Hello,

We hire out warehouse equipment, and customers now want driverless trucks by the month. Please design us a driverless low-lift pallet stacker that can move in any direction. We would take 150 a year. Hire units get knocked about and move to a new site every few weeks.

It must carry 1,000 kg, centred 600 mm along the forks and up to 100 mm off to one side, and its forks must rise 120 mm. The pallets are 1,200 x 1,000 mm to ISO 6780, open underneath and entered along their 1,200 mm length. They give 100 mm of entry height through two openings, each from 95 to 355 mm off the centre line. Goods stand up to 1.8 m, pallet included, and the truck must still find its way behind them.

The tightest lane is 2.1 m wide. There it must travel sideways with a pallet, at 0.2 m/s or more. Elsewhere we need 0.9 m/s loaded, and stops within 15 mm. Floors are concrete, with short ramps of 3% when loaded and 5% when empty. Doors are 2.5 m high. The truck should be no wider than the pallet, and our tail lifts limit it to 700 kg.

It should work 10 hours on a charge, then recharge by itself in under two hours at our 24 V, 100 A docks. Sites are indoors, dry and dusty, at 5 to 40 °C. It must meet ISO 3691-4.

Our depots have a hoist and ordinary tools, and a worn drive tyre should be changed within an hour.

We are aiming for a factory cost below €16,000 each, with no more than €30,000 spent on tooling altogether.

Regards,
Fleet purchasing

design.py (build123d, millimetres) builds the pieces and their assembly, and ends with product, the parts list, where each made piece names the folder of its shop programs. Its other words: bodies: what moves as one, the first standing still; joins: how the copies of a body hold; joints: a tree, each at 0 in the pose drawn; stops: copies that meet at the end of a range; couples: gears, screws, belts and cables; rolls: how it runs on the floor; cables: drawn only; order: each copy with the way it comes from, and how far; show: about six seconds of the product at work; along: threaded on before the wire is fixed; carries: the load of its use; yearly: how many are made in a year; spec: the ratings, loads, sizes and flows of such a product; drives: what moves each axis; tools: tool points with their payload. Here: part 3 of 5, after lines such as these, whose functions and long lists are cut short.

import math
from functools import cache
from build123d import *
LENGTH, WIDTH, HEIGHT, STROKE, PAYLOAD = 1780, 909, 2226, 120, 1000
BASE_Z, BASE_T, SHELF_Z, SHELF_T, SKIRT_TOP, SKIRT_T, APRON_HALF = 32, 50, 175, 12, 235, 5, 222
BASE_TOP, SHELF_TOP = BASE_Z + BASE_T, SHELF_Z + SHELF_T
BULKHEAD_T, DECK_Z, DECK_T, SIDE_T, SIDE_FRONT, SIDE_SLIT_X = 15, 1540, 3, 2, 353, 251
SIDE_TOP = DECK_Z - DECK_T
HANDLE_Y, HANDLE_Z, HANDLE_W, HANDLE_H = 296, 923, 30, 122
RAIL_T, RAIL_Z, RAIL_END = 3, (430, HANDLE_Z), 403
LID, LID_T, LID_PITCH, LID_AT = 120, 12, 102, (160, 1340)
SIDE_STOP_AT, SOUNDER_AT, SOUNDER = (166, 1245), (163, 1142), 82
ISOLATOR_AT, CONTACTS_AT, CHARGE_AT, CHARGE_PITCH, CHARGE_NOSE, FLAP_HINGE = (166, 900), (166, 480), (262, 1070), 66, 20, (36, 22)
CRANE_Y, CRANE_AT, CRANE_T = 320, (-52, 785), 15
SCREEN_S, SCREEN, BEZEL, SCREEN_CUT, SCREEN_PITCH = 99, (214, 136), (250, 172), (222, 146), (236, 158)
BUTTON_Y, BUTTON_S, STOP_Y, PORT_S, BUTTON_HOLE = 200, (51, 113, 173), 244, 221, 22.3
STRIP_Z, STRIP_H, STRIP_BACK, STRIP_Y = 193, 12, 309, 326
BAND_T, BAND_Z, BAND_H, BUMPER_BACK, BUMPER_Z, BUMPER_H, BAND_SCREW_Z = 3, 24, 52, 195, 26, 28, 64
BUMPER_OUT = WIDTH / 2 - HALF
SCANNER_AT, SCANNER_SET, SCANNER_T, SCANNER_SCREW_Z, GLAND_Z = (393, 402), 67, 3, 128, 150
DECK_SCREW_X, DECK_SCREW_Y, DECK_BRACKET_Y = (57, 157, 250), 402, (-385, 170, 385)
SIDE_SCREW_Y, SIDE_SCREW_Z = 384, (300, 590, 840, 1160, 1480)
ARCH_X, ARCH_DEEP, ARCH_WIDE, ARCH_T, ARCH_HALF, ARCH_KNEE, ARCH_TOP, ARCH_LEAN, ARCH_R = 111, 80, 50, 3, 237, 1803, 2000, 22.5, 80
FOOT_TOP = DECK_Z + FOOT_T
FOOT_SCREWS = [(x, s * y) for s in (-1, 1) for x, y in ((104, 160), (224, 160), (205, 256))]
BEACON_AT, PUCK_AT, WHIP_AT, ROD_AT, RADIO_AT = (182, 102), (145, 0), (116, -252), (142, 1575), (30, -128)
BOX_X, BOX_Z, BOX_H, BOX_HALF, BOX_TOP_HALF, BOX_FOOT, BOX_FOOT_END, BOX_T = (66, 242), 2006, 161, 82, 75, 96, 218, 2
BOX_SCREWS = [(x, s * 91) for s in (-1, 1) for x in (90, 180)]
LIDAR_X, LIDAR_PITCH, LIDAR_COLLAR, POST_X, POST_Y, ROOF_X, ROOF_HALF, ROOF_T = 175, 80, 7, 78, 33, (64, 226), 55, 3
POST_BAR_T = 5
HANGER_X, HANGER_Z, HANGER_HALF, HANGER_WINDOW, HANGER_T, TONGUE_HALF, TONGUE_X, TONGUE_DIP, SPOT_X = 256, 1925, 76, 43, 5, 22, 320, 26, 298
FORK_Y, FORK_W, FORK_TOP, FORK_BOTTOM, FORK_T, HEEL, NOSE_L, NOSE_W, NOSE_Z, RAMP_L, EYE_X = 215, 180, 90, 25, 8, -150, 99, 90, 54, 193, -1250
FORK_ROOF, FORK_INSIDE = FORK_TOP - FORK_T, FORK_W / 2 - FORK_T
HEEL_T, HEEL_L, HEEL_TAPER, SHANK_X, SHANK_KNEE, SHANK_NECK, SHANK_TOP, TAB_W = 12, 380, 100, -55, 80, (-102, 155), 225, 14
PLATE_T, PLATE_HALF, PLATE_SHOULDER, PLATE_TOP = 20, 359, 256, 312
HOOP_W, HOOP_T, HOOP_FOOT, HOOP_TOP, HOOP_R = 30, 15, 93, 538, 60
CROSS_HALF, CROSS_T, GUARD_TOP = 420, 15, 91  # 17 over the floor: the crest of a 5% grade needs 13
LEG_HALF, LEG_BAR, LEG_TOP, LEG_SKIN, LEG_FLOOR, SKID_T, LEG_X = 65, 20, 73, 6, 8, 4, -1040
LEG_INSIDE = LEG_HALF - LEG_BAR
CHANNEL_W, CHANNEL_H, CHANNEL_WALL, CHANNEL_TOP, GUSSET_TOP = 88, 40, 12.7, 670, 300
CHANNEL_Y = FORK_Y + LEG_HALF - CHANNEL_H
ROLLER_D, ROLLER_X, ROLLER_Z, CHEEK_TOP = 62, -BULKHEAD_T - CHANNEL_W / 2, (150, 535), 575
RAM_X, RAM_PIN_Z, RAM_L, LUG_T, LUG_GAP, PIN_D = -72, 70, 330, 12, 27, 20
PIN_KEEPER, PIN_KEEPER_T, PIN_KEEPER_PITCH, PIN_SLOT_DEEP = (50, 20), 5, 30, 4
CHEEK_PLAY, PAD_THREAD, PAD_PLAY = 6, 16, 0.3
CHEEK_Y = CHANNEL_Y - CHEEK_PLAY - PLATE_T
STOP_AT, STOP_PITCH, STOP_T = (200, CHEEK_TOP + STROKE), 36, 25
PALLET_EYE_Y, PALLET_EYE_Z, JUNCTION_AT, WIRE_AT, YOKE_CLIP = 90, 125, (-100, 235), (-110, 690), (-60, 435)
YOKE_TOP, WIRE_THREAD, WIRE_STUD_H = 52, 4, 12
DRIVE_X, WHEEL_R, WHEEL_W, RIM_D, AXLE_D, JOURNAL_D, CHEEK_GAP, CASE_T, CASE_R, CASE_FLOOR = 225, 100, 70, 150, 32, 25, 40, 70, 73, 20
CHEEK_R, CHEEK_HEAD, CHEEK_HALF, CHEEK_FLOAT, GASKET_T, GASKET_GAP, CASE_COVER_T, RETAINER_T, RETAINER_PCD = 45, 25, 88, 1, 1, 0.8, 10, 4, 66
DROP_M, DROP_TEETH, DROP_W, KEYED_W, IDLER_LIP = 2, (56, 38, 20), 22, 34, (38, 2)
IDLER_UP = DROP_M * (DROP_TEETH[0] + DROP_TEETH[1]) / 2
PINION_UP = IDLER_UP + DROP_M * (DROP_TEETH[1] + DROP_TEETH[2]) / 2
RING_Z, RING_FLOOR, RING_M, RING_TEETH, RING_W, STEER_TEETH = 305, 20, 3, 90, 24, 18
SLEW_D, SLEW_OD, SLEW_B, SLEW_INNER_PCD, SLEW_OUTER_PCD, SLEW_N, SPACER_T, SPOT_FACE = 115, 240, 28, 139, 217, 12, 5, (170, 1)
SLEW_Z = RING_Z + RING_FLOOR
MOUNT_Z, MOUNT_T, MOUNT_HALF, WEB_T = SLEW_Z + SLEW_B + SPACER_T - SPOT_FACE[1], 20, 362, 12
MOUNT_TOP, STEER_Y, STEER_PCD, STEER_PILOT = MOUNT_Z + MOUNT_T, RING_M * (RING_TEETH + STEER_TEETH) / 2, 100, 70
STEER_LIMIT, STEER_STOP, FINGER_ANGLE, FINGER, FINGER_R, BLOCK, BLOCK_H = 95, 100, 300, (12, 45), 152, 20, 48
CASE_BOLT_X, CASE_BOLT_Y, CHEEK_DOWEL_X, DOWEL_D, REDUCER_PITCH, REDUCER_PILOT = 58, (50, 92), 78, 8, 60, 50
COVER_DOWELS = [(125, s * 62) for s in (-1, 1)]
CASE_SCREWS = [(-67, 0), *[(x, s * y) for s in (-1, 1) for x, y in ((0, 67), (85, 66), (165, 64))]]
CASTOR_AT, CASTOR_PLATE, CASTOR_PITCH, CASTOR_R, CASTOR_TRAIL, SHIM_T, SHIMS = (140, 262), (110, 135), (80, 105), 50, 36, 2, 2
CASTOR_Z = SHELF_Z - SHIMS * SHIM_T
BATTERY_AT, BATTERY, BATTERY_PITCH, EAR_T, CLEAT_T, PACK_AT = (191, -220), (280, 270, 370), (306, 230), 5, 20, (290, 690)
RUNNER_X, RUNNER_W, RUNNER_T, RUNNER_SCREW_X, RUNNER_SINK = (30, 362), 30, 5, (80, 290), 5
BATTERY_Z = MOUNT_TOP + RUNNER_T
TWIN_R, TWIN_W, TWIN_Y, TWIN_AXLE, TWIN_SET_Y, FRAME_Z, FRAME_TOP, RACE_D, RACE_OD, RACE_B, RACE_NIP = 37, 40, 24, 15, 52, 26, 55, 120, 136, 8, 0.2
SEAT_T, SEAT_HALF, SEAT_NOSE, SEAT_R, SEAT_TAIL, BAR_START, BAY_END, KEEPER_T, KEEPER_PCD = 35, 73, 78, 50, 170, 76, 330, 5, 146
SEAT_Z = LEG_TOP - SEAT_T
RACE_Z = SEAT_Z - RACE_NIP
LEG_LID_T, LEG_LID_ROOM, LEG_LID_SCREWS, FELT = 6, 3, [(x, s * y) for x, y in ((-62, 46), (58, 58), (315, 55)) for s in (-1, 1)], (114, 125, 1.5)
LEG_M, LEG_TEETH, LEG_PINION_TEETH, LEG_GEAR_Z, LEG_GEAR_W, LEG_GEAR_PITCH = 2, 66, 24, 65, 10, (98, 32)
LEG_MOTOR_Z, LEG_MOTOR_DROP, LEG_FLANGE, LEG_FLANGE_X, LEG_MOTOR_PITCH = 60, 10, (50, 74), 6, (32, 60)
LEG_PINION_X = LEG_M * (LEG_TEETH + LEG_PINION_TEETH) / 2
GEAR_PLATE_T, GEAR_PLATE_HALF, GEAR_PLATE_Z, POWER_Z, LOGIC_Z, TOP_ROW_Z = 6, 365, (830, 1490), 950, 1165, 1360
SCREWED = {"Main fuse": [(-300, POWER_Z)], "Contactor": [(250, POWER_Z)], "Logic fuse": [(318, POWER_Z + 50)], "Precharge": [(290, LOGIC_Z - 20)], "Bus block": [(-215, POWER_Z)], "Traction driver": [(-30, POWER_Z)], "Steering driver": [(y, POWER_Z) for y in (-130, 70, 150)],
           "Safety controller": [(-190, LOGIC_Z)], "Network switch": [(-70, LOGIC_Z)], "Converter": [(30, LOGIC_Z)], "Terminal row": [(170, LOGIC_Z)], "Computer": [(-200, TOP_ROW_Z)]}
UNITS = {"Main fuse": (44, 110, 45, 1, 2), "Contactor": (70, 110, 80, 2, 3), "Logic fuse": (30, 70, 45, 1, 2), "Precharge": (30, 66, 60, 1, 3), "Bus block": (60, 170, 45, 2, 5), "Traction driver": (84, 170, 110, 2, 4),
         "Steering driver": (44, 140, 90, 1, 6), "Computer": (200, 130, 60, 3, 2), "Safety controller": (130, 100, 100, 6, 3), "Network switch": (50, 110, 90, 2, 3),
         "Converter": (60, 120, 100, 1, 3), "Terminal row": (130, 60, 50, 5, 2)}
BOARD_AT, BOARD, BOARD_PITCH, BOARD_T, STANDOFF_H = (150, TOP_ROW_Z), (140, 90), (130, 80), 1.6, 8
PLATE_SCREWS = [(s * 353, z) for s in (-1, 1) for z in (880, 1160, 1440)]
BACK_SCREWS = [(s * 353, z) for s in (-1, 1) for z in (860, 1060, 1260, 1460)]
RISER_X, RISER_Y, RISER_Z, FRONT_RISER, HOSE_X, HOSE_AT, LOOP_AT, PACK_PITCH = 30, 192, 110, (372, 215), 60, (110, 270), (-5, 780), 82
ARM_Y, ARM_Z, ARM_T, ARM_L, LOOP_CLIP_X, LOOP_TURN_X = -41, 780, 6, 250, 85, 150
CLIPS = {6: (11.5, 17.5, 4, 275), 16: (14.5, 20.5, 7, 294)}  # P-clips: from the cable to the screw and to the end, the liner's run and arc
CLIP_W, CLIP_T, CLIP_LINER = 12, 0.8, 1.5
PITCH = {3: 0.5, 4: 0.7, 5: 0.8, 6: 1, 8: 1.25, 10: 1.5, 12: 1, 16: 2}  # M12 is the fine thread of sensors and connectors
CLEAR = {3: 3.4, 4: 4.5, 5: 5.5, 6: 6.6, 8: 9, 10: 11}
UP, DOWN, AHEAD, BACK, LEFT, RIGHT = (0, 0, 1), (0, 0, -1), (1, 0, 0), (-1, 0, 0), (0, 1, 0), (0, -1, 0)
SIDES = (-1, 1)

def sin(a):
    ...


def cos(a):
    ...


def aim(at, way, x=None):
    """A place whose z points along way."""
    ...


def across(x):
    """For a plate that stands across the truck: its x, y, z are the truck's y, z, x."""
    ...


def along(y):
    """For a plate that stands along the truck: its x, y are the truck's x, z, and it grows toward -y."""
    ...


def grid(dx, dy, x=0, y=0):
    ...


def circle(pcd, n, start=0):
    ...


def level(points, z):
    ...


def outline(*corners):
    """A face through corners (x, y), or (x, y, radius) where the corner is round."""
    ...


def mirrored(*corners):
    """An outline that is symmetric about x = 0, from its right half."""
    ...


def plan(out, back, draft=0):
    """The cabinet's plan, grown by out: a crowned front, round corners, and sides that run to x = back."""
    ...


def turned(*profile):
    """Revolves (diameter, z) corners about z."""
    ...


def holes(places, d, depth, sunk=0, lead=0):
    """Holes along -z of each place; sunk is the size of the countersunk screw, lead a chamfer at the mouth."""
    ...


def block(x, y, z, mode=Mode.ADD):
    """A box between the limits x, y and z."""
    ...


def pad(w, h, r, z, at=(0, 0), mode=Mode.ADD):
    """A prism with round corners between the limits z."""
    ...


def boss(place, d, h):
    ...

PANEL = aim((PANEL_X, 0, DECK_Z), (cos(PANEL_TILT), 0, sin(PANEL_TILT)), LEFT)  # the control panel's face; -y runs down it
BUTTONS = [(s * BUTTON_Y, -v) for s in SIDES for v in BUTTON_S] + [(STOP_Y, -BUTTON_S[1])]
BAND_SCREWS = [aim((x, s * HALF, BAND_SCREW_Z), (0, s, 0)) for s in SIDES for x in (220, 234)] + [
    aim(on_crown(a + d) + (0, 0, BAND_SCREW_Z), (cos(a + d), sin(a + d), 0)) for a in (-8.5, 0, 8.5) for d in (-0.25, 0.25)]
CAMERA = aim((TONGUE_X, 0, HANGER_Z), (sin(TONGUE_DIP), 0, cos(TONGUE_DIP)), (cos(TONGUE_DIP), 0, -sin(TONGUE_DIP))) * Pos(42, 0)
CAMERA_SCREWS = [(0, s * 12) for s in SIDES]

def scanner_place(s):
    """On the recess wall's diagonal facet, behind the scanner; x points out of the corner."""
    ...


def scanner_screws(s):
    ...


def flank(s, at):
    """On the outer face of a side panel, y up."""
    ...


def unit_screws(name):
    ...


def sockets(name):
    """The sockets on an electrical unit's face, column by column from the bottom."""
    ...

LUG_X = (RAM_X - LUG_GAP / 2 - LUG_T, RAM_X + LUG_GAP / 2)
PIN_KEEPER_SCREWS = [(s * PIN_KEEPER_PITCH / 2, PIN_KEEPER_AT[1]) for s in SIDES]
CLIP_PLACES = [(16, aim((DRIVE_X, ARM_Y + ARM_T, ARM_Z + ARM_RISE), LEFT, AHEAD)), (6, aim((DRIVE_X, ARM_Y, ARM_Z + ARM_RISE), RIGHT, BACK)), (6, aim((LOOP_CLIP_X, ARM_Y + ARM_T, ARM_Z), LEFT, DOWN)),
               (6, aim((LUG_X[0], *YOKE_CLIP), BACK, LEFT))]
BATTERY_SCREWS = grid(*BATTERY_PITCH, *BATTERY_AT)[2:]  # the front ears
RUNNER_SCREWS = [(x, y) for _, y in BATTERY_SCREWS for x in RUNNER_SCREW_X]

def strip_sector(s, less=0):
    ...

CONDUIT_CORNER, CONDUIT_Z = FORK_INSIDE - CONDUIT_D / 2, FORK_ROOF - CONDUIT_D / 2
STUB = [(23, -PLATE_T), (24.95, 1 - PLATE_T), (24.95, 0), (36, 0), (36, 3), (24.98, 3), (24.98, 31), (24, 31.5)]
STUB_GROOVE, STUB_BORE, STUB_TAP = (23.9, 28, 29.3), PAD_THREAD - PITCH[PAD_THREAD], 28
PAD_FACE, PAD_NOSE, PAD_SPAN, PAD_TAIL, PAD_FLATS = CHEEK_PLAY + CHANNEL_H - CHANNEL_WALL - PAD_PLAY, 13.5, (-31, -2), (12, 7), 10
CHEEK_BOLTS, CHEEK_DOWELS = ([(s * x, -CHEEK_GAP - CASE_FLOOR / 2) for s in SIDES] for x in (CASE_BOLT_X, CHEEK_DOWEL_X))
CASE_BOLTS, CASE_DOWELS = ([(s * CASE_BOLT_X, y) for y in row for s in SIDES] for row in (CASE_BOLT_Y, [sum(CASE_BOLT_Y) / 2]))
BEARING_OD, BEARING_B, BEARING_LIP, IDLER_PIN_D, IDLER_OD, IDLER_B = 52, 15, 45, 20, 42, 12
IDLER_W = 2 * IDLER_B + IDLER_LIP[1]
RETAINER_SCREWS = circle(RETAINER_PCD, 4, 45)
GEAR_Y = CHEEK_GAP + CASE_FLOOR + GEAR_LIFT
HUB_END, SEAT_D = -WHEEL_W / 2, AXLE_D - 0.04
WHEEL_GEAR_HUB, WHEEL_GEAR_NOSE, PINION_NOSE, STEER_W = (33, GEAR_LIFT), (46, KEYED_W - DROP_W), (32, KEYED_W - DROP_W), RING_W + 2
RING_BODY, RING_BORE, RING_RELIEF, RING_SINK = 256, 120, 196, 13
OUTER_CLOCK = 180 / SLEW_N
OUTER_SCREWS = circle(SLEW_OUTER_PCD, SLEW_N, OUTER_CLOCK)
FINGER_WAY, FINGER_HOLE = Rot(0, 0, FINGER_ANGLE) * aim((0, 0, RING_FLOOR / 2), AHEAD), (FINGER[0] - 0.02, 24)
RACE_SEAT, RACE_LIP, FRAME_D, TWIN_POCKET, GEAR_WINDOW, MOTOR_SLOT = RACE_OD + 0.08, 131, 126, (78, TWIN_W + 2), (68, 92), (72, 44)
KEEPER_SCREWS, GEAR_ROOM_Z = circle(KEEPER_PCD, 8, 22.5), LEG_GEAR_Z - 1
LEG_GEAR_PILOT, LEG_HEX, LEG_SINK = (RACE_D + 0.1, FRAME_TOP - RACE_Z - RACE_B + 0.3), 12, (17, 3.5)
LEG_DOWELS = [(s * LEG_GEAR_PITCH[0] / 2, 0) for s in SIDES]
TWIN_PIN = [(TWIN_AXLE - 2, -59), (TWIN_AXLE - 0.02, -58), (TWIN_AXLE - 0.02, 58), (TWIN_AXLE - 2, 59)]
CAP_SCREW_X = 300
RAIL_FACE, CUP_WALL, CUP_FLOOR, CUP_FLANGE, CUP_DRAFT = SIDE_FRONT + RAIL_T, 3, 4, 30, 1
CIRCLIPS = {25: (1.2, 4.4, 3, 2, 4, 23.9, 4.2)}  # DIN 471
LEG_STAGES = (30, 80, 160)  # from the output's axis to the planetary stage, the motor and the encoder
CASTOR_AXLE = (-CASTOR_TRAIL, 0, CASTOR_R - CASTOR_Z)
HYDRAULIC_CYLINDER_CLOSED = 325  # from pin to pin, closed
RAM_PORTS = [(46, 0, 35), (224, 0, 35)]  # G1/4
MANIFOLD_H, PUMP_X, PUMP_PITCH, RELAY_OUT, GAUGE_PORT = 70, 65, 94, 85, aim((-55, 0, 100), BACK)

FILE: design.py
def make_manifold():
    with BuildPart() as part:
        pad(110, MANIFOLD_H, 3, (0, 125))
        boss((25, 0, 125), 36, 55)  # lowering valve
        boss((-25, 0, 125), 22, 28)  # relief valve
        boss(aim((-55, 0, 60), BACK), 22, 20)  # port G1/4
        boss(aim((55, 0, 60), AHEAD), 22, 24)  # flow regulator
        holes([GAUGE_PORT], 13.2, 12)  # G1/4
        holes([aim((s * PACK_PITCH / 2, 0, 0), DOWN) for s in SIDES], 10, 20)
        holes([aim((x, s * MANIFOLD_H / 2, z + PUMP_X), (0, s, 0)) for x, z in grid(PUMP_PITCH, PUMP_PITCH) for s in SIDES], 6, 14)
    return part.part


def make_pump_part(d, length, edge):
    """The motor or the tank, with its square flange."""
    with BuildPart() as part:
        add(make_can(d, length, edge))
        pad(112, 112, 8, (0, 6))
        holes(level(grid(PUMP_PITCH, PUMP_PITCH), 6), CLEAR[6], 6)
    return part.part


def make_pump_motor():
    with BuildPart() as part:
        add(make_pump_part(96, 150, 10))
        block((40, RELAY_OUT), (-22, 22), (40, 100))  # start relay
    return part.part


def make_oil_tank():
    with BuildPart() as part:
        add(make_pump_part(110, 220, 20))
        boss(aim((50, 0, 30), AHEAD), 28, 30)  # filler and breather
    return part.part


def make_can(d, length, edge):
    with BuildPart() as part:
        turned((0, 0), (d, 0), (d, length, edge), (0, length))
    return part.part


BATTERY_POLES = level([(-60, -80), (-60, -10), (-30, 90), (60, -90), (60, -50), (60, 30), (100, 70)], BATTERY[2] + 16)  # plus, minus, CAN, and the poles of two charging ports


def make_battery():
    with BuildPart() as part:
        pad(*BATTERY[:2], 8, (0, BATTERY[2]))
        for s in SIDES:
            pad(BATTERY_PITCH[0] + 24, 30, 5, (0, EAR_T), (0, s * BATTERY_PITCH[1] / 2))
            block((-50, 50), (s * 118, s * 128), (BATTERY[2], BATTERY[2] + 22))  # carrying handles
            block((-40, 40), (s * 118, s * 128), (BATTERY[2], BATTERY[2] + 14), Mode.SUBTRACT)
        block((BATTERY[0] / 2, BATTERY[0] / 2 + 36), (-60, 60), (94, 106))  # low pull handle
        block((BATTERY[0] / 2, BATTERY[0] / 2 + 28), (-50, 50), (94, 106), Mode.SUBTRACT)
        for x, y, z in BATTERY_POLES:
            boss((x, y, BATTERY[2]), 26, z - BATTERY[2])
        holes(level(grid(*BATTERY_PITCH), EAR_T), CLEAR[8], EAR_T)
    return part.part


def make_eared_box(w, h, deep, ears, hole=CLEAR[5], upright=True):
    with BuildPart() as part:
        pad(w, h, 3, (0, deep))
        pad(*((24, 2 * ears + 16) if upright else (2 * ears + 16, 24)), 3, (0, 3))
        holes([(0, s * ears, 3) if upright else (s * ears, 0, 3) for s in SIDES], hole, 3)
    return part.part


@cache
def make_unit(name):
    """A driver, computer or switchgear unit with its keyed sockets, screwed on by two ears."""
    w, h, deep, columns, rows = UNITS[name]
    with BuildPart() as part:
        add(make_eared_box(w, h, deep, h / 2 + 8))
        for x, y, z in sockets(name):
            pad(17, 17, 2, (z, z + 8), (x, y))
            block((x - 2, x + 2), (y + 7, y + 10), (z, z + 8))
        if "driver" in name or name == "Computer":  # cooling fins
            for k in range(int(deep / 10) - 1):
                block((w / 2 - 6, w), (-h, h), (10 + 10 * k, 15 + 10 * k), Mode.SUBTRACT)
    return part.part


# ---------------------------------------------------------------- Bought units: controls and sensors

def make_bumper():
    with BuildPart() as part:
        extrude(plan(BUMPER_OUT, BUMPER_BACK), BUMPER_H)
        fillet([e for e in part.edges() if e.center().X > BUMPER_BACK + 1 and abs(e.center().Z - BUMPER_H / 2) > 1], 12)
        extrude(plan(BAND_T, BUMPER_BACK), BUMPER_H, mode=Mode.SUBTRACT)
    return part.part


def make_light_strip():
    with BuildPart() as part:
        extrude((plan(-0.5, 0) - plan(-SKIRT_T, 0)) & strip_sector(1, 5), STRIP_H / 2 - 0.3, both=True)
        extrude((plan(-SKIRT_T, 0) - plan(-SKIRT_T - 5, 0)) & strip_sector(1, -6), STRIP_H / 2 + 4, both=True)
    return part.part


def make_scanner():
    with BuildPart() as part:
        pad(50, 50, 3, (-44, 0))
        turned((0, -44), (42, -44), (38, -79, 3), (0, -79))
        holes([(17, s * 17, 0) for s in SIDES], 4, 8)
    return part.part


def make_touchscreen():
    with BuildPart() as part:
        pad(*BEZEL, 5, (0, 7))
        pad(SCREEN_CUT[0] - 2, SCREEN_CUT[1] - 2, 4, (-40, 0))
        pad(SCREEN[0] + 3, SCREEN[1] + 3, 2, (4.5, 7), mode=Mode.SUBTRACT)
        holes([aim((*p, 0), DOWN) for p in grid(*SCREEN_PITCH)], 4, 6)
    return part.part


def make_screen_glass():
    with BuildPart() as part:
        pad(*SCREEN, 1, (5.5, 7))
    return part.part


def make_screen_tape():
    with BuildPart() as part:
        pad(*SCREEN, 1, (4.5, 5.5))
        pad(SCREEN[0] - 8, SCREEN[1] - 8, 1, (4.5, 5.5), mode=Mode.SUBTRACT)
    return part.part


DEVICE_DEEP, ISOLATOR_DEEP = 45, 60


def barrel():
    """The threaded barrel of a 22 mm panel device (IEC 60947-5-1), with its contacts and plug behind."""
    turned((0, -DEVICE_DEEP), (20, -DEVICE_DEEP), (20, -14), (22, -13), (22, 0), (0, 0))


def make_button():
    with BuildPart() as part:
        barrel()
        turned((0, 0), (29.5, 0), (29.5, 9), (26, 11), (22.5, 11), (22.5, 13, 1), (0, 13))
    return part.part


def make_selector():
    with BuildPart() as part:
        barrel()
        turned((0, 0), (29.5, 0), (29.5, 9), (26, 11), (0, 11))
        pad(6, 26, 2.5, (11, 25))
    return part.part


def make_stop_collar():
    with BuildPart() as part:
        barrel()
        turned((0, 0), (29.5, 0), (29.5, 13, 1), (0, 13))
    return part.part


def make_stop_head():
    with BuildPart() as part:
        turned((0, 13), (28, 13), (28, 26), (40, 29), (40, BUMPER_OUT - 2, 2), (20, BUMPER_OUT), (0, BUMPER_OUT))
    return part.part


def make_round_port():
    with BuildPart() as part:
        barrel()
        turned((0, 0), (36, 0), (36, 8, 2), (0, 8))
        for x, y in circle(40, 4, 45):
            boss((x, y, 0), 7, 3)
    return part.part


def make_oblong_lamp():
    with BuildPart() as part:
        barrel()
        pad(84, 30, 14.5, (0, 7))
        fillet(part.edges().group_by(Axis.Z)[-1], 2)
    return part.part


def make_panel_nut():
    with BuildPart() as part:
        with BuildSketch():
            RegularPolygon(13.5, 6, major_radius=False)
            Circle(11, mode=Mode.SUBTRACT)
        extrude(amount=-5)
    return part.part


def make_isolator():
    with BuildPart() as part:
        pad(60, 70, 6, (-ISOLATOR_DEEP, 0))
        turned((0, 0), (22, 0), (22, 13), (20, 14), (0, 14))
        pad(7, 19, 3, (14, 32))
    return part.part


def make_sounder():
    with BuildPart() as part:
        pad(SOUNDER, SOUNDER, 3, (0, 22))
        with BuildSketch(Plane.XY.offset(22)):
            with Locations(Rot(0, 0, 45)), GridLocations(0, 9, 1, 6):
                Rectangle(60, 4)
            Circle(27, mode=Mode.INTERSECT)
        extrude(amount=-3, mode=Mode.SUBTRACT)
        holes([aim((s * 30, 0, 0), DOWN) for s in SIDES], 4, 10)
    return part.part


def make_service_socket():
    with BuildPart() as part:
        pad(96, 64, 8, (-10, 0))
        turned((0, -30), (58, -30), (58, 7), (0, 7))
        pad(16, 14, 1, (-10, 7), (-12, 0), Mode.SUBTRACT)  # RJ45
        pad(6, 13, 1, (-5, 7), (12, 0), Mode.SUBTRACT)  # USB-A
        holes([(s * 40, 0, 0) for s in SIDES], 4, 10)
    return part.part


def make_charging_socket():
    y, z = FLAP_HINGE
    with BuildPart() as part:
        pad(84, 84, 6, (0, 8))
        turned((0, -50), (58, -50), (58, CHARGE_NOSE), (0, CHARGE_NOSE))
        holes([(s * 13, 0, CHARGE_NOSE) for s in SIDES], 12, 30)
        for s in SIDES:
            block((s * 10, s * 18), (y - 5, y + 6), (8, z + 9))
        block((-10, 10), (y + 2, y + 6), (z + 6, z + 9))  # the flap's stop
        boss(aim((-10, y, z), AHEAD), 4, 20)
        holes([aim((*p, 0), DOWN) for p in grid(CHARGE_PITCH, CHARGE_PITCH)], 4, 8)
    return part.part


def make_charging_flap():
    y, z = FLAP_HINGE
    with BuildPart() as part:
        boss((0, 0, CHARGE_NOSE), 60, 4)
        block((-9.7, 9.7), (-y - 2, y), (CHARGE_NOSE, CHARGE_NOSE + 4))
        boss(aim((-9.7, y, z), AHEAD), 10, 19.4)
        holes([aim((9.7, y, z), AHEAD)], 4.3, 19.4)
    return part.part


def make_contact_carrier():
    with BuildPart() as part:
        pad(150, 84, 5, (0, 15))
        boss((0, 0, -14), 34, 14)
        holes([aim((*p, 0), DOWN) for p in grid(130, 60)], 5, 11)
        holes(level(grid(100, 40), 15), 5, 13)
    return part.part


def make_contact_bar():
    with BuildPart() as part:
        pad(130, 20, 4, (0, 6))
        holes([(s * 50, 0, 6) for s in SIDES], CLEAR[5], 6, sunk=5)
    return part.part


def make_radio():
    with BuildPart() as part:
        pad(80, 135, 3, (0, 48))
        holes([aim((0, s * 50, 0), DOWN) for s in SIDES], 4, 10)
    return part.part


def make_antenna(length):
    with BuildPart() as part:
        turned((0, -8), (5, -8), (6, -7.5), (6, 0), (13, 0), (13, 28), (10, 34), (10, length, 3), (0, length))
    return part.part


def make_beacon_dome():
    with BuildPart() as part:
        turned((64, 0), (70, 0), (70, 99, 34), (0, 99), (0, 96), (64, 96, 31))
        boss((0, 0, 0), 66, 2)
        boss((0, 0, 2), 40, 66)
    return part.part


def make_lidar():
    with BuildPart() as part:
        pad(100, 100, 8, (-78, 0))
        boss((0, 0, 0), 78, LIDAR_COLLAR)
        holes(level(grid(LIDAR_PITCH, LIDAR_PITCH), 0), 4, 10)
    return part.part


def make_spotlight():
    with BuildPart() as part:
        boss((0, 0, 0), 20, 14)
        extrude(Plane.XZ * outline((-8, 12), (8, 12), (42, 36), (30, 50)), 9, both=True)
        boss(aim((30, -12, 33), LEFT), 8, 24)  # the pivot's screw
        beam = aim((30, 0, 55), (cos(21), 0, -sin(21)), LEFT)
        extrude(beam * mirrored((35, -26, 24), (35, 26, 24)), 56)
        extrude(beam * Pos(0, 0, 54) * mirrored((31, -22, 20), (31, 22, 20)), 2, mode=Mode.SUBTRACT)
        holes([aim((0, 0, 0), DOWN)], 6, 10)
    return part.part


def make_camera():
    with BuildPart() as part:
        extrude(Plane.XZ * outline((-12, 0, 2), (-12, -28, 2), (22, -28, 3), (22, 0, 6)), 38, both=True)
        boss(aim((0, -44, -14), LEFT), 16, 88)  # the side caps and their screws
        boss(aim((0, -46, -14), LEFT), 7, 92)
        extrude(across(21) * mirrored((32, -21, 4), (32, -7, 4)), 1, mode=Mode.SUBTRACT)
        holes(level(CAMERA_SCREWS, 0), 4, 8)
    return part.part


def make_photocell():
    with BuildPart() as part:
        pad(30, 34, 3, (-20, 0))
        boss(aim((-15, 0, -10), BACK), 12, 4)
        holes([(0, s * 10, 0) for s in SIDES], 4, 10)
    return part.part


# ---------------------------------------------------------------- Where each copy stands

DRIVE = Pos(DRIVE_X, 0, 0)
AXLE_AT = aim((DRIVE_X, 0, WHEEL_R), LEFT, UP)  # z along the axle, x up
CASE = AXLE_AT * Pos(0, 0, CHEEK_GAP)
CHEEK = aim((DRIVE_X, -CHEEK_GAP, WHEEL_R), RIGHT, UP)
TRACTION = CASE * Pos(PINION_UP, 0)
MOTOR_Z = WHEEL_R + PINION_UP + 40
STEERING = aim((DRIVE_X, STEER_Y, MOUNT_TOP), DOWN, RIGHT)
STEER_SHOULDER = MOUNT_TOP - SLEW_Z - STEER_W
LEGS = [Pos(LEG_X, s * FORK_Y, 0) for s in SIDES]
LEG_MOTORS = [p * Pos(LEG_PINION_X, 0, LEG_MOTOR_Z) for p in LEGS]
LEG_MESH = Rot(0, 0, 180 / LEG_PINION_TEETH)
TWINS = [p * aim((0, s * TWIN_Y, TWIN_R), LEFT) for p in LEGS for s in SIDES]
CASTORS = [Pos(CASTOR_AT[0], s * CASTOR_AT[1], CASTOR_Z) for s in SIDES]

STUBS = [aim((ROLLER_X, s * (CHEEK_Y + PLATE_T), z), (0, s, 0)) for s in SIDES for z in ROLLER_Z]
PINS = [across(LUG_X[0]) * Pos(0, RAM_PIN_Z + k * RAM_L) for k in (0, 1)]
STOPS = [aim((-BULKHEAD_T, s * STOP_AT[0], STOP_AT[1] + 30), BACK, LEFT) for s in SIDES]
PACK = across(0) * Pos(PACK_AT)
PUMP_ENDS = [aim((PUMP_X, PACK_AT[0], PACK_AT[1] + s * MANIFOLD_H / 2), (0, 0, s), AHEAD) for s in (1, -1)]
BARREL = aim((RAM_X, 0, RAM_PIN_Z), LEFT, UP)
GEAR = across(GEAR_PLATE_T)
FORKS = [Pos(0, s * FORK_Y, 0) for s in SIDES]
HOOD = Pos(0, 0, BOX_Z)
SCANNERS = [scanner_place(s) * Pos(SCANNER_SET, 0, SHELF_Z - SCANNER_T) for s in SIDES]
PANEL_DEVICES = [PANEL * Pos(p) for p in BUTTONS + [(0, -PORT_S)]]
STOP_BUTTONS = [PANEL_DEVICES[6], *[flank(s, SIDE_STOP_AT) for s in SIDES]]
DEVICES = PANEL_DEVICES + STOP_BUTTONS[1:]
WIRE_ENCODER = aim((-BULKHEAD_T, *WIRE_AT), BACK, LEFT)
WIRE_STUD = Pos(LUG_X[1] + LUG_T / 2, WIRE_AT[0], RAM_PIN_Z + RAM_L + YOKE_TOP)
JUNCTION = across(HEEL + PLATE_T) * Pos(JUNCTION_AT)
FLIP = Rot(180, 0, 0)
RODS = [aim((ROD_AT[0], s * ARCH_HALF, ROD_AT[1]), (0, s, 0)) for s in SIDES]
STEER_STOPS = [DRIVE * Rot(0, 0, FINGER_ANGLE + s * STEER_STOP) * Pos(FINGER_R, s * (FINGER[0] + BLOCK) / 2, MOUNT_Z - BLOCK_H) for s in SIDES]


def fitting(z):
    """The cover's fittings stand on the rails; the right one is the left one turned over."""
    return [aim((RAIL_FACE, s * HANDLE_Y, z), AHEAD, (0, s, 0)) for s in SIDES]


def on(places, points, z=0):
    return [place * Pos(p[0], p[1], z) for place in places for p in points]


def behind(places, points, t):
    return [p * FLIP for p in on(places, points, -t)]


HERE, MIDDLE = Pos(0, 0, 0), [(0, 0)]
SIDE_NUTS = [(x, s * DECK_SCREW_Y) for s in SIDES for x in (*DECK_SCREW_X, CAP_SCREW_X)]
RAIL_ENDS = [(s * RAIL_END, z) for s in SIDES for z in RAIL_Z]
AXLE_ENDS = [CHEEK * Pos(0, 0, CASE_FLOOR), AXLE_AT * Pos(0, 0, GEAR_Y + KEYED_W)]
PINION_TOP = GEAR_Y - CHEEK_GAP + KEYED_W
PINION_END, STEER_END = TRACTION * Pos(0, 0, PINION_TOP), STEERING * Pos(0, 0, MOUNT_TOP - SLEW_Z)
LEG_END = LEG_GEAR_Z + LEG_GEAR_W - LEG_SINK[1] - LEG_MOTOR_Z
LEG_ENDS = on(LEG_MOTORS, MIDDLE, LEG_END)

# Every screw in the running gear, the lift and the battery's hold goes in with medium threadlocker, which isn't drawn
SCREWS = {  # standard, thread, length, places
    "Band screw": ("ISO7380", 5, 12, on(BAND_SCREWS, MIDDLE, BAND_T)),
    "Leg lid screw": ("ISO10642", 4, 16, on(LEGS, LEG_LID_SCREWS, LEG_TOP + LEG_LID_T)),
    "Keeper screw": ("ISO7380", 4, 14, behind(LEGS, KEEPER_SCREWS, KEEPER_T - RACE_Z)),
    "Leg motor screw": ("ISO7380", 4, 12, on(LEG_MOTORS, grid(*LEG_MOTOR_PITCH, LEG_FLANGE_X), 4)),
    "Leg gear screw": ("ISO4762", 5, 25, on(LEGS, grid(*LEG_GEAR_PITCH), LEG_GEAR_Z + LEG_GEAR_W - 6)),
    "Leg pinion screw": ("ISO7380", 5, 8, on(LEG_ENDS, MIDDLE, 1)),
    "Axle set screw": ("ISO4026", 5, 10, on(LEGS, [(0, TWIN_SET_Y)], TWIN_R + TWIN_PIN[1][0] / 2 + 10)),
    "Reducer screw": ("ISO4762", 6, 25, on([TRACTION], grid(REDUCER_PITCH, REDUCER_PITCH), CASE_FLOOR - 7)),
    "Axle screw": ("ISO7380", 10, 20, on(AXLE_ENDS, MIDDLE, 2.5)),
    "Traction pinion screw": ("ISO7380", 6, 12, on([PINION_END], MIDDLE, 1.6)),
    "Retainer screw": ("ISO10642", 4, 12, on([CASE], RETAINER_SCREWS, CASE_FLOOR + RETAINER_T)),
    "Case screw": ("ISO4762", 5, 20, on([CASE], CASE_SCREWS, CASE_T + GASKET_GAP + CASE_COVER_T)),
    "Case bolt": ("ISO4762", 10, 30, on([DRIVE], CASE_BOLTS, SLEW_Z - RING_SINK)),
    "Cheek bolt": ("ISO4762", 10, 40, behind([DRIVE], CHEEK_BOLTS, CHEEK_HEAD - RING_Z)),
    "Outer ring screw": ("ISO4762", 8, 35, on([DRIVE], OUTER_SCREWS, SLEW_Z + SLEW_B - 8.6)),
    "Inner ring screw": ("ISO4762", 8, 45, on([DRIVE], circle(SLEW_INNER_PCD, SLEW_N), MOUNT_TOP)),
    "Steering motor screw": ("ISO4762", 6, 25, behind([STEERING], circle(STEER_PCD, 4, 45), 10)),
    "Steering pinion screw": ("ISO7380", 8, 16, on([STEER_END], MIDDLE, 2)),
    "Castor screw": ("ISO7380", 10, 20, behind(CASTORS, grid(*CASTOR_PITCH), 6)),
    "Photocell screw": ("ISO10642", 4, 16, on(FORKS, [(EYE_X, s * 10) for s in SIDES], FORK_TOP)),
    "Junction screw": ("ISO7380", 5, 12, on([JUNCTION], [(0, s * 38) for s in SIDES], 3)),
    "Stop screw": ("ISO4762", 10, 40, on(STOPS, [(s * STOP_PITCH / 2, 0) for s in SIDES], STOP_T)),
    "Pin screw": ("ISO4762", 6, 16, behind(PINS, PIN_KEEPER_SCREWS, PIN_KEEPER_T)),
    "Encoder screw": ("ISO7380", 5, 12, on([WIRE_ENCODER], [(s * 38, 0) for s in SIDES], 3)),
    "Pack screw": ("ISO4762", 10, 30, behind([PACK], [(s * PACK_PITCH / 2, 0) for s in SIDES], BULKHEAD_T)),
    "Pump screw": ("ISO4762", 6, 16, on(PUMP_ENDS, grid(PUMP_PITCH, PUMP_PITCH), 6)),
    "Runner screw": ("ISO10642", 4, 12, on([HERE], RUNNER_SCREWS, BATTERY_Z - (RUNNER_SINK - 4) * 1.12)),
    "Battery screw": ("ISO4762", 8, 25, on([HERE], BATTERY_SCREWS, BATTERY_Z + EAR_T)),
    "Clip screw": ("ISO4762", 5, 8, [p * Pos(CLIPS[d][0], 0, 2 * CLIP_T + 0.2) for d, p in CLIP_PLACES]),
    "Unit screw": ("ISO7380", 5, 10, on([GEAR], [p for name in SCREWED for p in unit_screws(name)], 3)),
    "Board screw": ("ISO4762", 3, 6, on([GEAR], grid(*BOARD_PITCH, *BOARD_AT), STANDOFF_H + BOARD_T)),
    "Plate screw": ("ISO4762", 6, 16, on([GEAR], PLATE_SCREWS)),
    "Back screw": ("ISO7380", 5, 10, behind([across(0)], BACK_SCREWS, BULKHEAD_T + 1.5)),
    "Side screw": ("ISO4762", 6, 12, on([across(SIDE_T)], [(s * SIDE_SCREW_Y, z) for s in SIDES for z in SIDE_SCREW_Z])),
    "Rail screw": ("ISO7380", 4, 8, on([across(RAIL_FACE)], RAIL_ENDS)),
    "Socket screw": ("ISO7380", 4, 10, on([flank(-1, LID_AT)], [(s * 40, 0) for s in SIDES])),
    "Charging screw": ("ISO7380", 4, 8, behind([flank(1, CHARGE_AT)], grid(CHARGE_PITCH, CHARGE_PITCH), SIDE_T)),
    "Lid screw": ("ISO4762", 4, 12, on([flank(-1, LID_AT)], grid(LID_PITCH, LID_PITCH), LID_T - 5)),
    "Sounder screw": ("ISO7380", 4, 10, behind([flank(-1, SOUNDER_AT)], [(s * 30, 0) for s in SIDES], SIDE_T)),
    "Contact screw": ("ISO7380", 5, 12, behind([flank(1, CONTACTS_AT)], grid(130, 60), SIDE_T)),
    "Bar screw": ("ISO10642", 5, 16, on([flank(1, CONTACTS_AT)], grid(100, 40), 21)),
    "Screen screw": ("ISO7380", 4, 8, behind([PANEL], grid(*SCREEN_PITCH, 0, -SCREEN_S), DECK_T)),
    "Radio screw": ("ISO7380", 4, 10, behind([Pos(*RADIO_AT, DECK_Z)], [(0, s * 50) for s in SIDES], DECK_T)),
    "Deck screw": ("ISO7380", 4, 8, on([HERE], SIDE_NUTS, DECK_Z)),
    "Bracket screw": ("ISO7380", 5, 16, on([HERE], [(-BULKHEAD_T / 2, y + s * 14) for y in DECK_BRACKET_Y for s in SIDES], DECK_Z + 2)),
    "Foot screw": ("ISO7380", 6, 16, on([HERE], FOOT_SCREWS, FOOT_TOP)),
    "Lidar screw": ("ISO7380", 4, 10, on([HOOD], grid(LIDAR_PITCH, LIDAR_PITCH, LIDAR_X), BOX_H)),
    "Post screw": ("ISO4762", 4, 12, behind([HOOD], [(POST_X, s * POST_Y) for s in SIDES], BOX_T + POST_BAR_T - BOX_H)),
    "Roof screw": ("ISO10642", 4, 10, on([HERE], [(POST_X, s * POST_Y) for s in SIDES], HEIGHT)),
    "Hood screw": ("ISO7380", 4, 6, on([HOOD], BOX_SCREWS, BOX_T)),
    "Camera screw": ("ISO7380", 4, 12, on([CAMERA], CAMERA_SCREWS, HANGER_T)),
    "Spotlight screw": ("ISO7380", 6, 12, behind([Pos(SPOT_X, 0, HANGER_Z)], MIDDLE, 0)),
    "Scanner bracket screw": ("ISO7380", 5, 8, on([p for s in SIDES for p in scanner_screws(s)], MIDDLE, SCANNER_T)),
    "Scanner screw": ("ISO7380", 4, 10, on(SCANNERS, [(17, s * 17) for s in SIDES], SCANNER_T)),
    "Cover screw": ("ISO4762", 5, 10, on(fitting(HANDLE_Z), MIDDLE, CUP_FLOOR)),
}

# The ball bearings 6004 and 6205 are the sealed kind (2RS), and the gear case is filled with grease; balls, seals and grease aren't drawn
STEEL, S355, SHEET, TOUGH, CASED = "mild steel S235", "structural steel S355", "steel DC01", "alloy steel 42CrMo4", "case-hardening steel 16MnCr5"
BLACK, DARK, GREY, ORANGE = "#2e2e30 paint", "#3e3e40 paint", "#525254 paint", "#ffa200 paint"


def made(material, finish, threads=()):
    return {"material": material, "finish": finish, **({"threads": list(threads)} if threads else {})}


def sold(name, grams, finish="black plastic", material="steel", threads=()):
    return {"bought": name, "grams": grams, "finish": finish, "material": material, **({"threads": list(threads)} if threads else {})}


def rubber(name, grams):
    return {**sold(name, grams, "black rubber", "rubber"), "flexible": True}


def bush(hole, bore, wall):
    return rubber(f"snap-in cable bush {hole} / {bore} for a {wall} mm plate", round((hole ** 2 - bore ** 2) * (wall + 7) / 1000))


def tapped(d, points, z0, z1, male=False, pitch=None):
    return [{"male": male, "d": d, "pitch": pitch or PITCH[d], "from": [x, y, z0], "to": [x, y, z1]} for x, y in points]


def circlip(shaft, grams):
    thick, groove = CIRCLIPS[shaft][0], CIRCLIPS[shaft][5]
    return {**sold(f"shaft circlip DIN 471 {shaft} x {thick}, groove {groove} x {thick + 0.1:.1f}", grams, "blackened steel", "spring steel"), "flexible": True}


M22, M22_NUT = tapped(22, MIDDLE, 0, -13, True, 1.5), tapped(22, MIDDLE, 0, -5, False, 1.5)
PUMP_THREADS = [{"male": False, "d": 6, "pitch": 1, "from": [x, s * MANIFOLD_H / 2, z + PUMP_X], "to": [x, s * (MANIFOLD_H / 2 - 14), z + PUMP_X]} for x, z in grid(PUMP_PITCH, PUMP_PITCH) for s in SIDES]
GAUGE_THREAD = [{"male": False, "d": 13.2, "pitch": 1.337, **{end: [round(v, 3) for v in (GAUGE_PORT * Pos(0, 0, z)).position] for end, z in (("from", 0), ("to", -12))}}]
TRACTION_MOTOR = "servo gearmotor 24 V 1 kW 3000 rpm, hypoid gearbox 10:1, spring brake 6 N m, encoder"
STEERING_MOTOR = "servo gearmotor 24 V 200 W 3000 rpm, planetary gearbox 40:1, battery-free multi-turn absolute encoder"
LEG_MOTOR = "servo gearmotor 24 V 100 W 3000 rpm, right-angle planetary gearbox 70:1, battery-free multi-turn absolute encoder"
SLEWING = "bolted crossed roller bearing 115 x 240 x 28, static 135 kN"
LEG_BEARING = "slim crossed roller bearing 120 x 136 x 8, sealed, static 28 kN"
RAM = "hydraulic cylinder 40/25 x 150, eye ends for 20 mm pins, 180 bar"
POWER_PACK = "hydraulic power pack 24 V 800 W, 2.4 l/min, start relay, relief 105 bar, check and lowering valves, pressure-compensated lowering regulator 2.3 l/min, 2 l tank"
CASTOR = "shock-absorbing swivel castor, top plate 110 x 135, 100 x 34 polyurethane, 300 kg, springs of 90 N/mm set to 600 N, 8 mm to their stop"
TWIN = "polyurethane load roller 74 x 40, bore 15, sealed ball bearings, 350 kg"
TRACK_ROLLER = "yoke track roller 25 x 62 x 25, sealed, static 55 kN"
WHEEL = "drive wheel 200 x 70, polyurethane on cast iron, bore 32 H7 with keyway, 1000 kg"
STOP = "emergency stop 22 mm, 40 mm mushroom, twist release, two opening contacts 24 V 3 A"
SCREEN_UNIT = "touchscreen 10.1 inch, 24 V 8 W, Ethernet"
LIDAR = "navigation lidar 360 degrees, 24 V 10 W, Ethernet"
BEACON = "flashing beacon 70 mm, red, 24 V 3 W"
P_CLIP = "P-clip {} mm, band 12 wide, rubber-lined steel, M5"
CONTACTS = "dock charging contact plate, two poles, 100 A"
CHARGING = "charging socket with sprung flap, two poles, keyed, 80 A"

PIECES = {  # what each piece is, and the places of its copies
    "Base plate": (made(S355, DARK), [Pos(0, 0, BASE_Z)]),
    "Cross plate": (made(S355, DARK), [Pos(0, 0, BASE_Z - CROSS_T)]),
    "Guard": (made(S355, DARK), [across(HEEL) * Pos(s * (CROSS_HALF + PLATE_HALF + 2) / 2, BASE_Z) for s in SIDES]),
    "Leg bar": (made(S355, BLACK), [p * along(y) for p in FORKS for y in (-LEG_INSIDE, LEG_HALF)]),
    "Leg roof": (made(S355, BLACK), [FORKS[0] * Pos(0, 0, LEG_TOP - LEG_SKIN), FORKS[1] * Pos(0, 0, LEG_TOP) * FLIP]),
    "Leg floor": (made(S355, BLACK), on(FORKS, MIDDLE, FORK_BOTTOM)),
    "Leg skid": (made(S355, BLACK), on(FORKS, MIDDLE, FORK_BOTTOM)),
    "Leg gusset": (made(S355, BLACK), [along(LEG_HALF - FORK_Y), along(FORK_Y - LEG_INSIDE)]),
    "Bulkhead": (made(S355, DARK), [across(-BULKHEAD_T)]),
    "Recess wall": (made(STEEL, DARK), [Pos(0, 0, BASE_TOP)]),
    "Right recess wall": (made(STEEL, DARK), [Pos(0, 0, BASE_TOP)]),
    "Castor plate": (made(S355, DARK), [Pos(0, 0, SHELF_Z)]),
    "Skirt": (made(STEEL, DARK), [Pos(0, 0, BASE_TOP)]),
    "Web": (made(S355, DARK), [along(y) * Pos(0, SHELF_TOP) for y in (WEB_T - MOUNT_HALF, MOUNT_HALF)]),
    "Drive plate": (made(S355, DARK), [Pos(0, 0, MOUNT_Z)]),
    "Battery cleat": (made(S355, DARK), [along(y + CLEAT_T / 2) * Pos(0, MOUNT_TOP) for _, y in BATTERY_SCREWS]),
    "Battery runner": (made("acetal (POM)", "white plastic"), [Pos(0, y, MOUNT_TOP) for _, y in BATTERY_SCREWS]),
    "Steering stop": (made(S355, DARK), STEER_STOPS),
    "Castor shim": (made(SHEET, "zinc steel"), [p * Pos(0, 0, k * SHIM_T) for p in CASTORS for k in range(SHIMS)]),
    "Crane lug": (made(S355, DARK), [along(s * CRANE_Y + CRANE_T / 2) for s in SIDES]),
    "Cable arm": (made(STEEL, DARK), [along(ARM_Y + ARM_T) * Pos(0, ARM_Z)]),
    "Guide channel": (made(S355, BLACK), [Pos(ROLLER_X, s * (CHANNEL_Y + CHANNEL_H), LEG_TOP) * Rot(0, 0, 90 + 90 * s) for s in SIDES]),
    "Cylinder lug": (made(S355, BLACK), [across(x) * Pos(0, RAM_PIN_Z) for x in LUG_X]),
    "Lift stop": (made(S355, "zinc steel"), STOPS),
    "Bumper band": (made(STEEL, DARK), [Pos(0, 0, BAND_Z)]),
    "Scanner bracket": (made(SHEET, BLACK), [scanner_place(s) for s in SIDES]),
    "Fork top": (made(S355, DARK), on(FORKS, MIDDLE, FORK_ROOF)),
    "Fork side": (made(S355, DARK), FORKS),
    "Right fork side": (made(S355, DARK), FORKS),
    "Fork heel": (made(S355, DARK), [p * along(y) for p in FORKS for y in (HEEL_T - FORK_INSIDE, FORK_INSIDE)]),
    "Lead conduit": (made(STEEL, DARK), [FORKS[0] * Pos(0, 0, CONDUIT_Z), FORKS[1] * Pos(0, 0, CONDUIT_Z) * FLIP]),
    "Carriage plate": (made(S355, BLACK), [across(HEEL)]),
    "Hoop": (made(STEEL, DARK), [across(HEEL + PLATE_T - HOOP_W) * Pos(0, HOOP_FOOT)]),
    "Carriage cheek": (made(S355, BLACK), [along(-CHEEK_Y), along(CHEEK_Y + PLATE_T)]),
    "Yoke plate": (made(S355, BLACK), [across(x) * Pos(0, RAM_PIN_Z + RAM_L) for x in LUG_X]),
    "Roller stub": (made(S355, "steel", tapped(PAD_THREAD, MIDDLE, STUB[0][1], STUB[0][1] + STUB_TAP)), STUBS),
    "Cylinder pin": (made(TOUGH, "zinc steel"), PINS),
    "Pin keeper": (made(STEEL, "zinc steel"), PINS),
    "Slide pad": (made("phosphor bronze", "bronze", tapped(PAD_THREAD, MIDDLE, *PAD_SPAN, True)), STUBS),
    "Gear case": (made("aluminium 6061-T6", "aluminium"), [CASE]),
    "Bearing retainer": (made(STEEL, "zinc steel"), [CASE * Pos(0, 0, CASE_FLOOR)]),
    "Case gasket": (made("rubber NBR", "black rubber"), [CASE * Pos(0, 0, CASE_T)]),
    "Case cover": (made("aluminium 6061-T6", "aluminium"), [CASE * Pos(0, 0, CASE_T + GASKET_GAP)]),
    "Wheel cheek": (made(S355, "zinc steel"), [CHEEK]),
    "Drive axle": (made(TOUGH, "blackened steel"), [AXLE_AT]),
    "Wheel spacer": (made("steel C45", "blackened steel"), [AXLE_AT]),
    "Wheel gear": (made(CASED, "steel"), [AXLE_AT * Pos(0, 0, GEAR_Y)]),
    "Idler gear": (made(CASED, "steel"), [AXLE_AT * Pos(IDLER_UP, 0, GEAR_Y) * Rot(0, 0, 180 / DROP_TEETH[1])]),
    "Traction pinion": (made(CASED, "steel"), [AXLE_AT * Pos(PINION_UP, 0, GEAR_Y)]),
    "Idler pin": (made(TOUGH, "blackened steel"), [CASE * Pos(IDLER_UP, 0, CASE_FLOOR)]),
    "Idler sleeve": (made("steel C45", "blackened steel"), [AXLE_AT * Pos(IDLER_UP, 0, GEAR_Y + IDLER_W)]),
    "Ring gear": (made(TOUGH, "blackened steel"), [DRIVE * Pos(0, 0, RING_Z)]),
    "Bearing spacer": (made("steel C45", "blackened steel"), [DRIVE * Pos(0, 0, SLEW_Z + SLEW_B)]),
    "Steering pinion": (made(CASED, "steel"), [STEERING * Pos(0, 0, STEER_SHOULDER)]),
    "Leg seat": (made(S355, BLACK), on(LEGS, MIDDLE, SEAT_Z)),
    "Leg lid": (made("aluminium 6061-T6", "aluminium"), on(LEGS, MIDDLE, LEG_TOP)),
    "Felt ring": (made("felt", "grey felt"), on(LEGS, MIDDLE, LEG_TOP + LEG_LID_ROOM - FELT[2])),
    "Keeper ring": (made(STEEL, "zinc steel"), on(LEGS, MIDDLE, RACE_Z - KEEPER_T)),
    "Wheel frame": (made("steel C45", "blackened steel"), on(LEGS, MIDDLE, FRAME_Z)),
    "Leg gear": (made(TOUGH, "blackened steel"), on(LEGS, MIDDLE, RACE_Z + RACE_B)),
    "Leg pinion": (made(CASED, "steel"), [p * LEG_MESH for p in on(LEGS, [(LEG_PINION_X, 0)], LEG_GEAR_Z)]),
    "Twin axle": (made(TOUGH, "blackened steel"), [p * aim((0, 0, TWIN_R), LEFT) for p in LEGS]),
    "Side panel": (made(SHEET, GREY), [HERE]),
    "Right side panel": (made(SHEET, GREY), [HERE]),
    "Back panel": (made(SHEET, GREY), [across(-BULKHEAD_T - 1.5)]),
    "Deck": (made(SHEET, DARK), [HERE]),
    "Corner cap": (made(SHEET, ORANGE), [Pos(CAP_SCREW_X, -DECK_SCREW_Y, DECK_Z) * FLIP, Pos(CAP_SCREW_X, DECK_SCREW_Y, SIDE_TOP)]),
    "Deck bracket": (made(SHEET, DARK), [Pos(-BULKHEAD_T / 2, y, DECK_Z) for y in DECK_BRACKET_Y]),
    "Cover": (made("ABS", ORANGE), [HERE]),
    "Handle cup": (made("ABS", "#e07800 plastic"), fitting(HANDLE_Z)),
    "Cover peg": (made("ABS", "#e07800 plastic"), fitting(RAIL_Z[0])),
    "Cover rail": (made(SHEET, "zinc steel"), [across(SIDE_FRONT) * Pos(0, HANDLE_Z)]),
    "Peg rail": (made(SHEET, "zinc steel"), [across(SIDE_FRONT) * Pos(0, RAIL_Z[0])]),
    "Socket lid": (made("ABS", ORANGE), [flank(-1, LID_AT)]),
    "Gear plate": (made("aluminium 5052-H32", "aluminium"), [across(0)]),
    "Output board": (made("FR4", "green"), [GEAR * Pos(*BOARD_AT, STANDOFF_H)]),
    "Arch face": (made(STEEL, DARK), [across(ARCH_X) * Pos(0, FOOT_TOP)]),
    "Arch front": (made(STEEL, DARK), [across(ARCH_X + ARCH_DEEP - ARCH_T) * Pos(0, FOOT_TOP)]),
    "Arch outer": (made(STEEL, DARK), [across(ARCH_X + ARCH_T) * Pos(0, FOOT_TOP)]),
    "Arch inner": (made(STEEL, DARK), [across(ARCH_X + ARCH_T) * Pos(0, FOOT_TOP)]),
    "Arch foot": (made(STEEL, DARK), [Pos(0, 0, DECK_Z)]),
    "Head plate": (made(STEEL, DARK), [Pos(0, 0, ARCH_TOP)]),
    "Lidar hood": (made(SHEET, DARK), [HOOD]),
    "Lidar end": (made(SHEET, DARK), [HOOD * across(x) for x in (BOX_X[0], BOX_X[1] - BOX_T)]),
    "Post bar": (made(STEEL, DARK), [HOOD * Pos(0, 0, BOX_H - BOX_T - POST_BAR_T)]),
    "Roof post": (made("steel C45", "blackened steel"), on([HOOD], [(POST_X, s * POST_Y) for s in SIDES], BOX_H)),
    "Lidar roof": (made(S355, DARK), [Pos(0, 0, HEIGHT - ROOF_T)]),
    "Sensor hanger": (made(STEEL, DARK), [HERE]),
    "Slewing outer ring": (sold(SLEWING, 3971, "ground steel", "bearing steel"), [DRIVE * Pos(0, 0, SLEW_Z) * Rot(0, 0, OUTER_CLOCK)]),
    "Slewing inner ring": (sold(SLEWING, 2829, "ground steel", "bearing steel", tapped(8, circle(SLEW_INNER_PCD, SLEW_N), SLEW_B, 0)), [DRIVE * Pos(0, 0, SLEW_Z)]),
    "Wheel bearing outer": ({"bought": "BEARING 6205"}, [p * Pos(0, 0, CASE_FLOOR - BEARING_B) for p in (CHEEK, CASE)]),
    "Wheel bearing inner": ({"bought": "BEARING 6205"}, [p * Pos(0, 0, CASE_FLOOR - BEARING_B) for p in (CHEEK, CASE)]),
    "Idler bearing outer": ({"bought": "BEARING 6004"}, [AXLE_AT * Pos(IDLER_UP, 0, GEAR_Y + z) for z in (0, IDLER_W - IDLER_B)]),
    "Idler bearing inner": ({"bought": "BEARING 6004"}, [AXLE_AT * Pos(IDLER_UP, 0, GEAR_Y + z) for z in (0, IDLER_W - IDLER_B)]),
    "Idler shim": (sold("shim ring DIN 988 20 x 26 x 2", 3.4, "steel"), [AXLE_AT * Pos(IDLER_UP, 0, GEAR_Y + IDLER_B)]),
    "Cover dowel": ({"bought": "ISO2338 5x24"}, on([CASE], COVER_DOWELS, CASE_T - 14)),
    "Case dowel": ({"bought": "ISO2338 8x24"}, on([DRIVE], CASE_DOWELS, RING_Z - 14)),
    "Cheek dowel": (sold("pull-out dowel pin ISO 8735 8 x 40", 14, "ground steel"), on([DRIVE], CHEEK_DOWELS, RING_Z - CHEEK_HEAD)),
    "Stop finger": ({"bought": "ISO2338 12x45"}, [DRIVE * Pos(0, 0, RING_Z) * FINGER_WAY * Pos(0, 0, FINGER_R - FINGER[1])]),
    "Wheel centre": (sold(WHEEL, 3700, "grey paint", "cast iron"), [AXLE_AT * Pos(0, 0, HUB_END)]),
    "Drive tyre": (sold(WHEEL, 1100, "#7a2a1e plastic", "polyurethane"), [AXLE_AT * Pos(0, 0, HUB_END)]),
    "Shaft seal": (sold("sealing ring G 32 x 45 x 4", 4, "black rubber", "rubber NBR"), [CHEEK, CASE * Pos(0, 0, 0.5)]),
    "Hub key": (sold("parallel key DIN 6885 A 10 x 8 x 50", 30, "steel"), [AXLE_AT]),
    "Gear key": (sold("parallel key DIN 6885 A 8 x 7 x 32", 13, "steel"), [AXLE_AT]),
    "Axle washer": (sold("large washer ISO 7093 M10", 12, "zinc steel"), AXLE_ENDS),
    "Traction pinion washer": (sold("large washer ISO 7093 M6", 3, "zinc steel"), [PINION_END]),
    "Steering pinion washer": (sold("large washer ISO 7093 M8", 6, "zinc steel"), [STEER_END]),
    "Leg pinion washer": (sold("large washer ISO 7093 M5", 1.2, "zinc steel"), LEG_ENDS),
    "Traction reducer": (sold(TRACTION_MOTOR, 2600, "aluminium", "aluminium", tapped(6, grid(REDUCER_PITCH, REDUCER_PITCH), 0, -14)), [TRACTION]),
    "Traction motor": (sold(TRACTION_MOTOR, 3000, "black paint", "aluminium"), [DRIVE * Pos(0, 0, MOTOR_Z)]),
    "Traction brake": (sold(TRACTION_MOTOR, 1400, "zinc steel"), [DRIVE * Pos(0, 0, MOTOR_Z + 135)]),
    "Traction encoder": (sold(TRACTION_MOTOR, 200, "black plastic", "pa6"), [DRIVE * Pos(0, 0, MOTOR_Z + 183)]),
    "Traction output": (sold(TRACTION_MOTOR, 210, "steel", "steel", tapped(6, MIDDLE, PINION_TOP - 0.5, PINION_TOP - 15.5)), [TRACTION]),
    "Steering reducer": (sold(STEERING_MOTOR, 2400, "aluminium", "aluminium"), [STEERING]),
    "Steering motor": (sold(STEERING_MOTOR, 1000, "black paint", "aluminium"), [STEERING * Pos(0, 0, -85) * FLIP]),
    "Steering encoder": (sold(STEERING_MOTOR, 150, "black plastic", "pa6"), [STEERING * Pos(0, 0, -165) * FLIP]),
    "Steering output": (sold(STEERING_MOTOR, 270, "steel", "steel", tapped(8, MIDDLE, MOUNT_TOP - SLEW_Z - 0.5, MOUNT_TOP - SLEW_Z - 20.5)), [STEERING]),
    "Leg reducer": (sold(LEG_MOTOR, 650, "aluminium", "aluminium"), LEG_MOTORS),
    "Leg motor": (sold(LEG_MOTOR, 500, "black paint", "aluminium"), [p * aim((LEG_STAGES[1], 0, -LEG_MOTOR_DROP), AHEAD, UP) for p in LEG_MOTORS]),
    "Leg encoder": (sold(LEG_MOTOR, 70, "black plastic", "pa6"), [p * aim((LEG_STAGES[2], 0, -LEG_MOTOR_DROP), AHEAD, UP) for p in LEG_MOTORS]),
    "Leg output": (sold(LEG_MOTOR, 44, "steel", "steel", tapped(5, MIDDLE, LEG_END - 0.3, LEG_END - 11.3)), [p * LEG_MESH for p in LEG_MOTORS]),
    "Leg bearing outer": (sold(LEG_BEARING, 100, "ground steel", "bearing steel"), on(LEGS, MIDDLE, RACE_Z)),
    "Leg bearing inner": (sold(LEG_BEARING, 90, "ground steel", "bearing steel"), on(LEGS, MIDDLE, RACE_Z)),
    "Leg dowel": ({"bought": "ISO2338 5x24"}, on(LEGS, LEG_DOWELS, FRAME_TOP - 8)),
    "Load roller": (sold(TWIN, 640, "#7a2a1e plastic", "polyurethane"), on(TWINS, MIDDLE, -TWIN_W / 2)),

    "Load roller bearing": (sold(TWIN, 55, "ground steel", "bearing steel"), on(TWINS, MIDDLE, 0.1 - TWIN_POCKET[1] / 2)),
    "Castor mount": (sold(CASTOR, 900, "zinc steel"), CASTORS),
    "Castor fork": (sold(CASTOR, 900, "zinc steel"), CASTORS),
    "Castor wheel": (sold(CASTOR, 900, "#7a2a1e plastic", "polyurethane"), [p * aim(CASTOR_AXLE, LEFT) for p in CASTORS]),
    "Guide roller": (sold(TRACK_ROLLER, 350, "ground steel", "bearing steel"), on(STUBS, MIDDLE, 3.5)),
    "Guide roller race": (sold(TRACK_ROLLER, 100, "ground steel", "bearing steel"), on(STUBS, MIDDLE, 3)),
    "Roller circlip": (circlip(25, 1.8), on(STUBS, MIDDLE, STUB_GROOVE[1])),
    "Pad nut": ({"bought": f"ISO4035 M{PAD_THREAD}"}, behind(STUBS, MIDDLE, PLATE_T)),
    "Cylinder barrel": (sold(RAM, 2309, "grey paint", "steel", tapped(13.2, [p[:2] for p in RAM_PORTS], 35, 23, pitch=1.337)), [BARREL]),
    "Cylinder rod": (sold(RAM, 1469, "chrome", "steel, hard chromed"), [BARREL * Pos(RAM_L - HYDRAULIC_CYLINDER_CLOSED, 0)]),
    "Burst valve": (sold("hose-burst valve G1/4, 6 l/min", 70, "zinc steel", "steel", tapped(13.2, MIDDLE, 0, -10, True, 1.337)), [BARREL * Pos(RAM_PORTS[0])]),
    "Breather": (sold("sintered breather G1/4", 15, "brass", "brass", tapped(13.2, MIDDLE, 0, -10, True, 1.337)), [BARREL * Pos(RAM_PORTS[1])]),
    "Manifold": (sold(POWER_PACK, 3200, "aluminium", "aluminium", tapped(10, [(s * PACK_PITCH / 2, 0) for s in SIDES], 0, 20) + PUMP_THREADS + GAUGE_THREAD), [PACK]),
    "Pressure sensor": (sold("pressure transmitter 160 bar, G1/4, 24 V, two channels of 4 to 20 mA", 90, "stainless steel", "stainless steel", tapped(13.2, MIDDLE, 0, -10, True, 1.337)), [PACK * GAUGE_PORT]),
    "Pump motor": (sold(POWER_PACK, 4500, "black paint"), PUMP_ENDS[:1]),
    "Oil tank": (sold(POWER_PACK, 2300, "white plastic", "HDPE"), PUMP_ENDS[1:]),
    "Battery": (sold("LiFePO4 battery 24 V 150 Ah with protection, management board and thermistor, two switched and fused charging ports, steel case", 42000, "#2c3e66 paint"), [Pos(*BATTERY_AT, BATTERY_Z)]),
    "Height encoder": (sold("draw-wire encoder 500 mm, 24 V 1 W", 350, "aluminium", "aluminium"), [WIRE_ENCODER]),
    "Wire stud": (sold("wire end stud M4 x 8, swaged on the height encoder's wire", 2.5, "zinc steel", "zinc steel", tapped(WIRE_THREAD, MIDDLE, 0, -8, True)), [WIRE_STUD]),
    "Junction box": (sold("sensor junction box, four M8 ports, 24 V", 120, "black plastic", "pa6"), [JUNCTION]),
    "Pallet sensor": (sold("photoelectric sensor M12, 24 V 0.5 W", 25, "nickel", "brass", tapped(12, MIDDLE, 0, 2 - PLATE_T, True)), on([across(HEEL + PLATE_T)], [(s * PALLET_EYE_Y, PALLET_EYE_Z) for s in SIDES])),
    "Photocell": (sold("fork-tip photocell 24 V 0.5 W", 30, "black plastic", "pa6", tapped(4, [(0, s * 10) for s in SIDES], 0, -10)), on(FORKS, [(EYE_X, 0)], FORK_ROOF)),
    "Main fuse": (sold("fuse holder with bolt-in fuse 150 A 48 V", 250, "black plastic", "pa6"), on([GEAR], SCREWED["Main fuse"])),
    "Contactor": (sold("safety contactor pair 24 V coil, 150 A, mirror contacts", 900, "black plastic", "pa6"), on([GEAR], SCREWED["Contactor"])),
    "Logic fuse": (sold("fuse holder with blade fuse 15 A 32 V", 110, "black plastic", "pa6"), on([GEAR], SCREWED["Logic fuse"])),
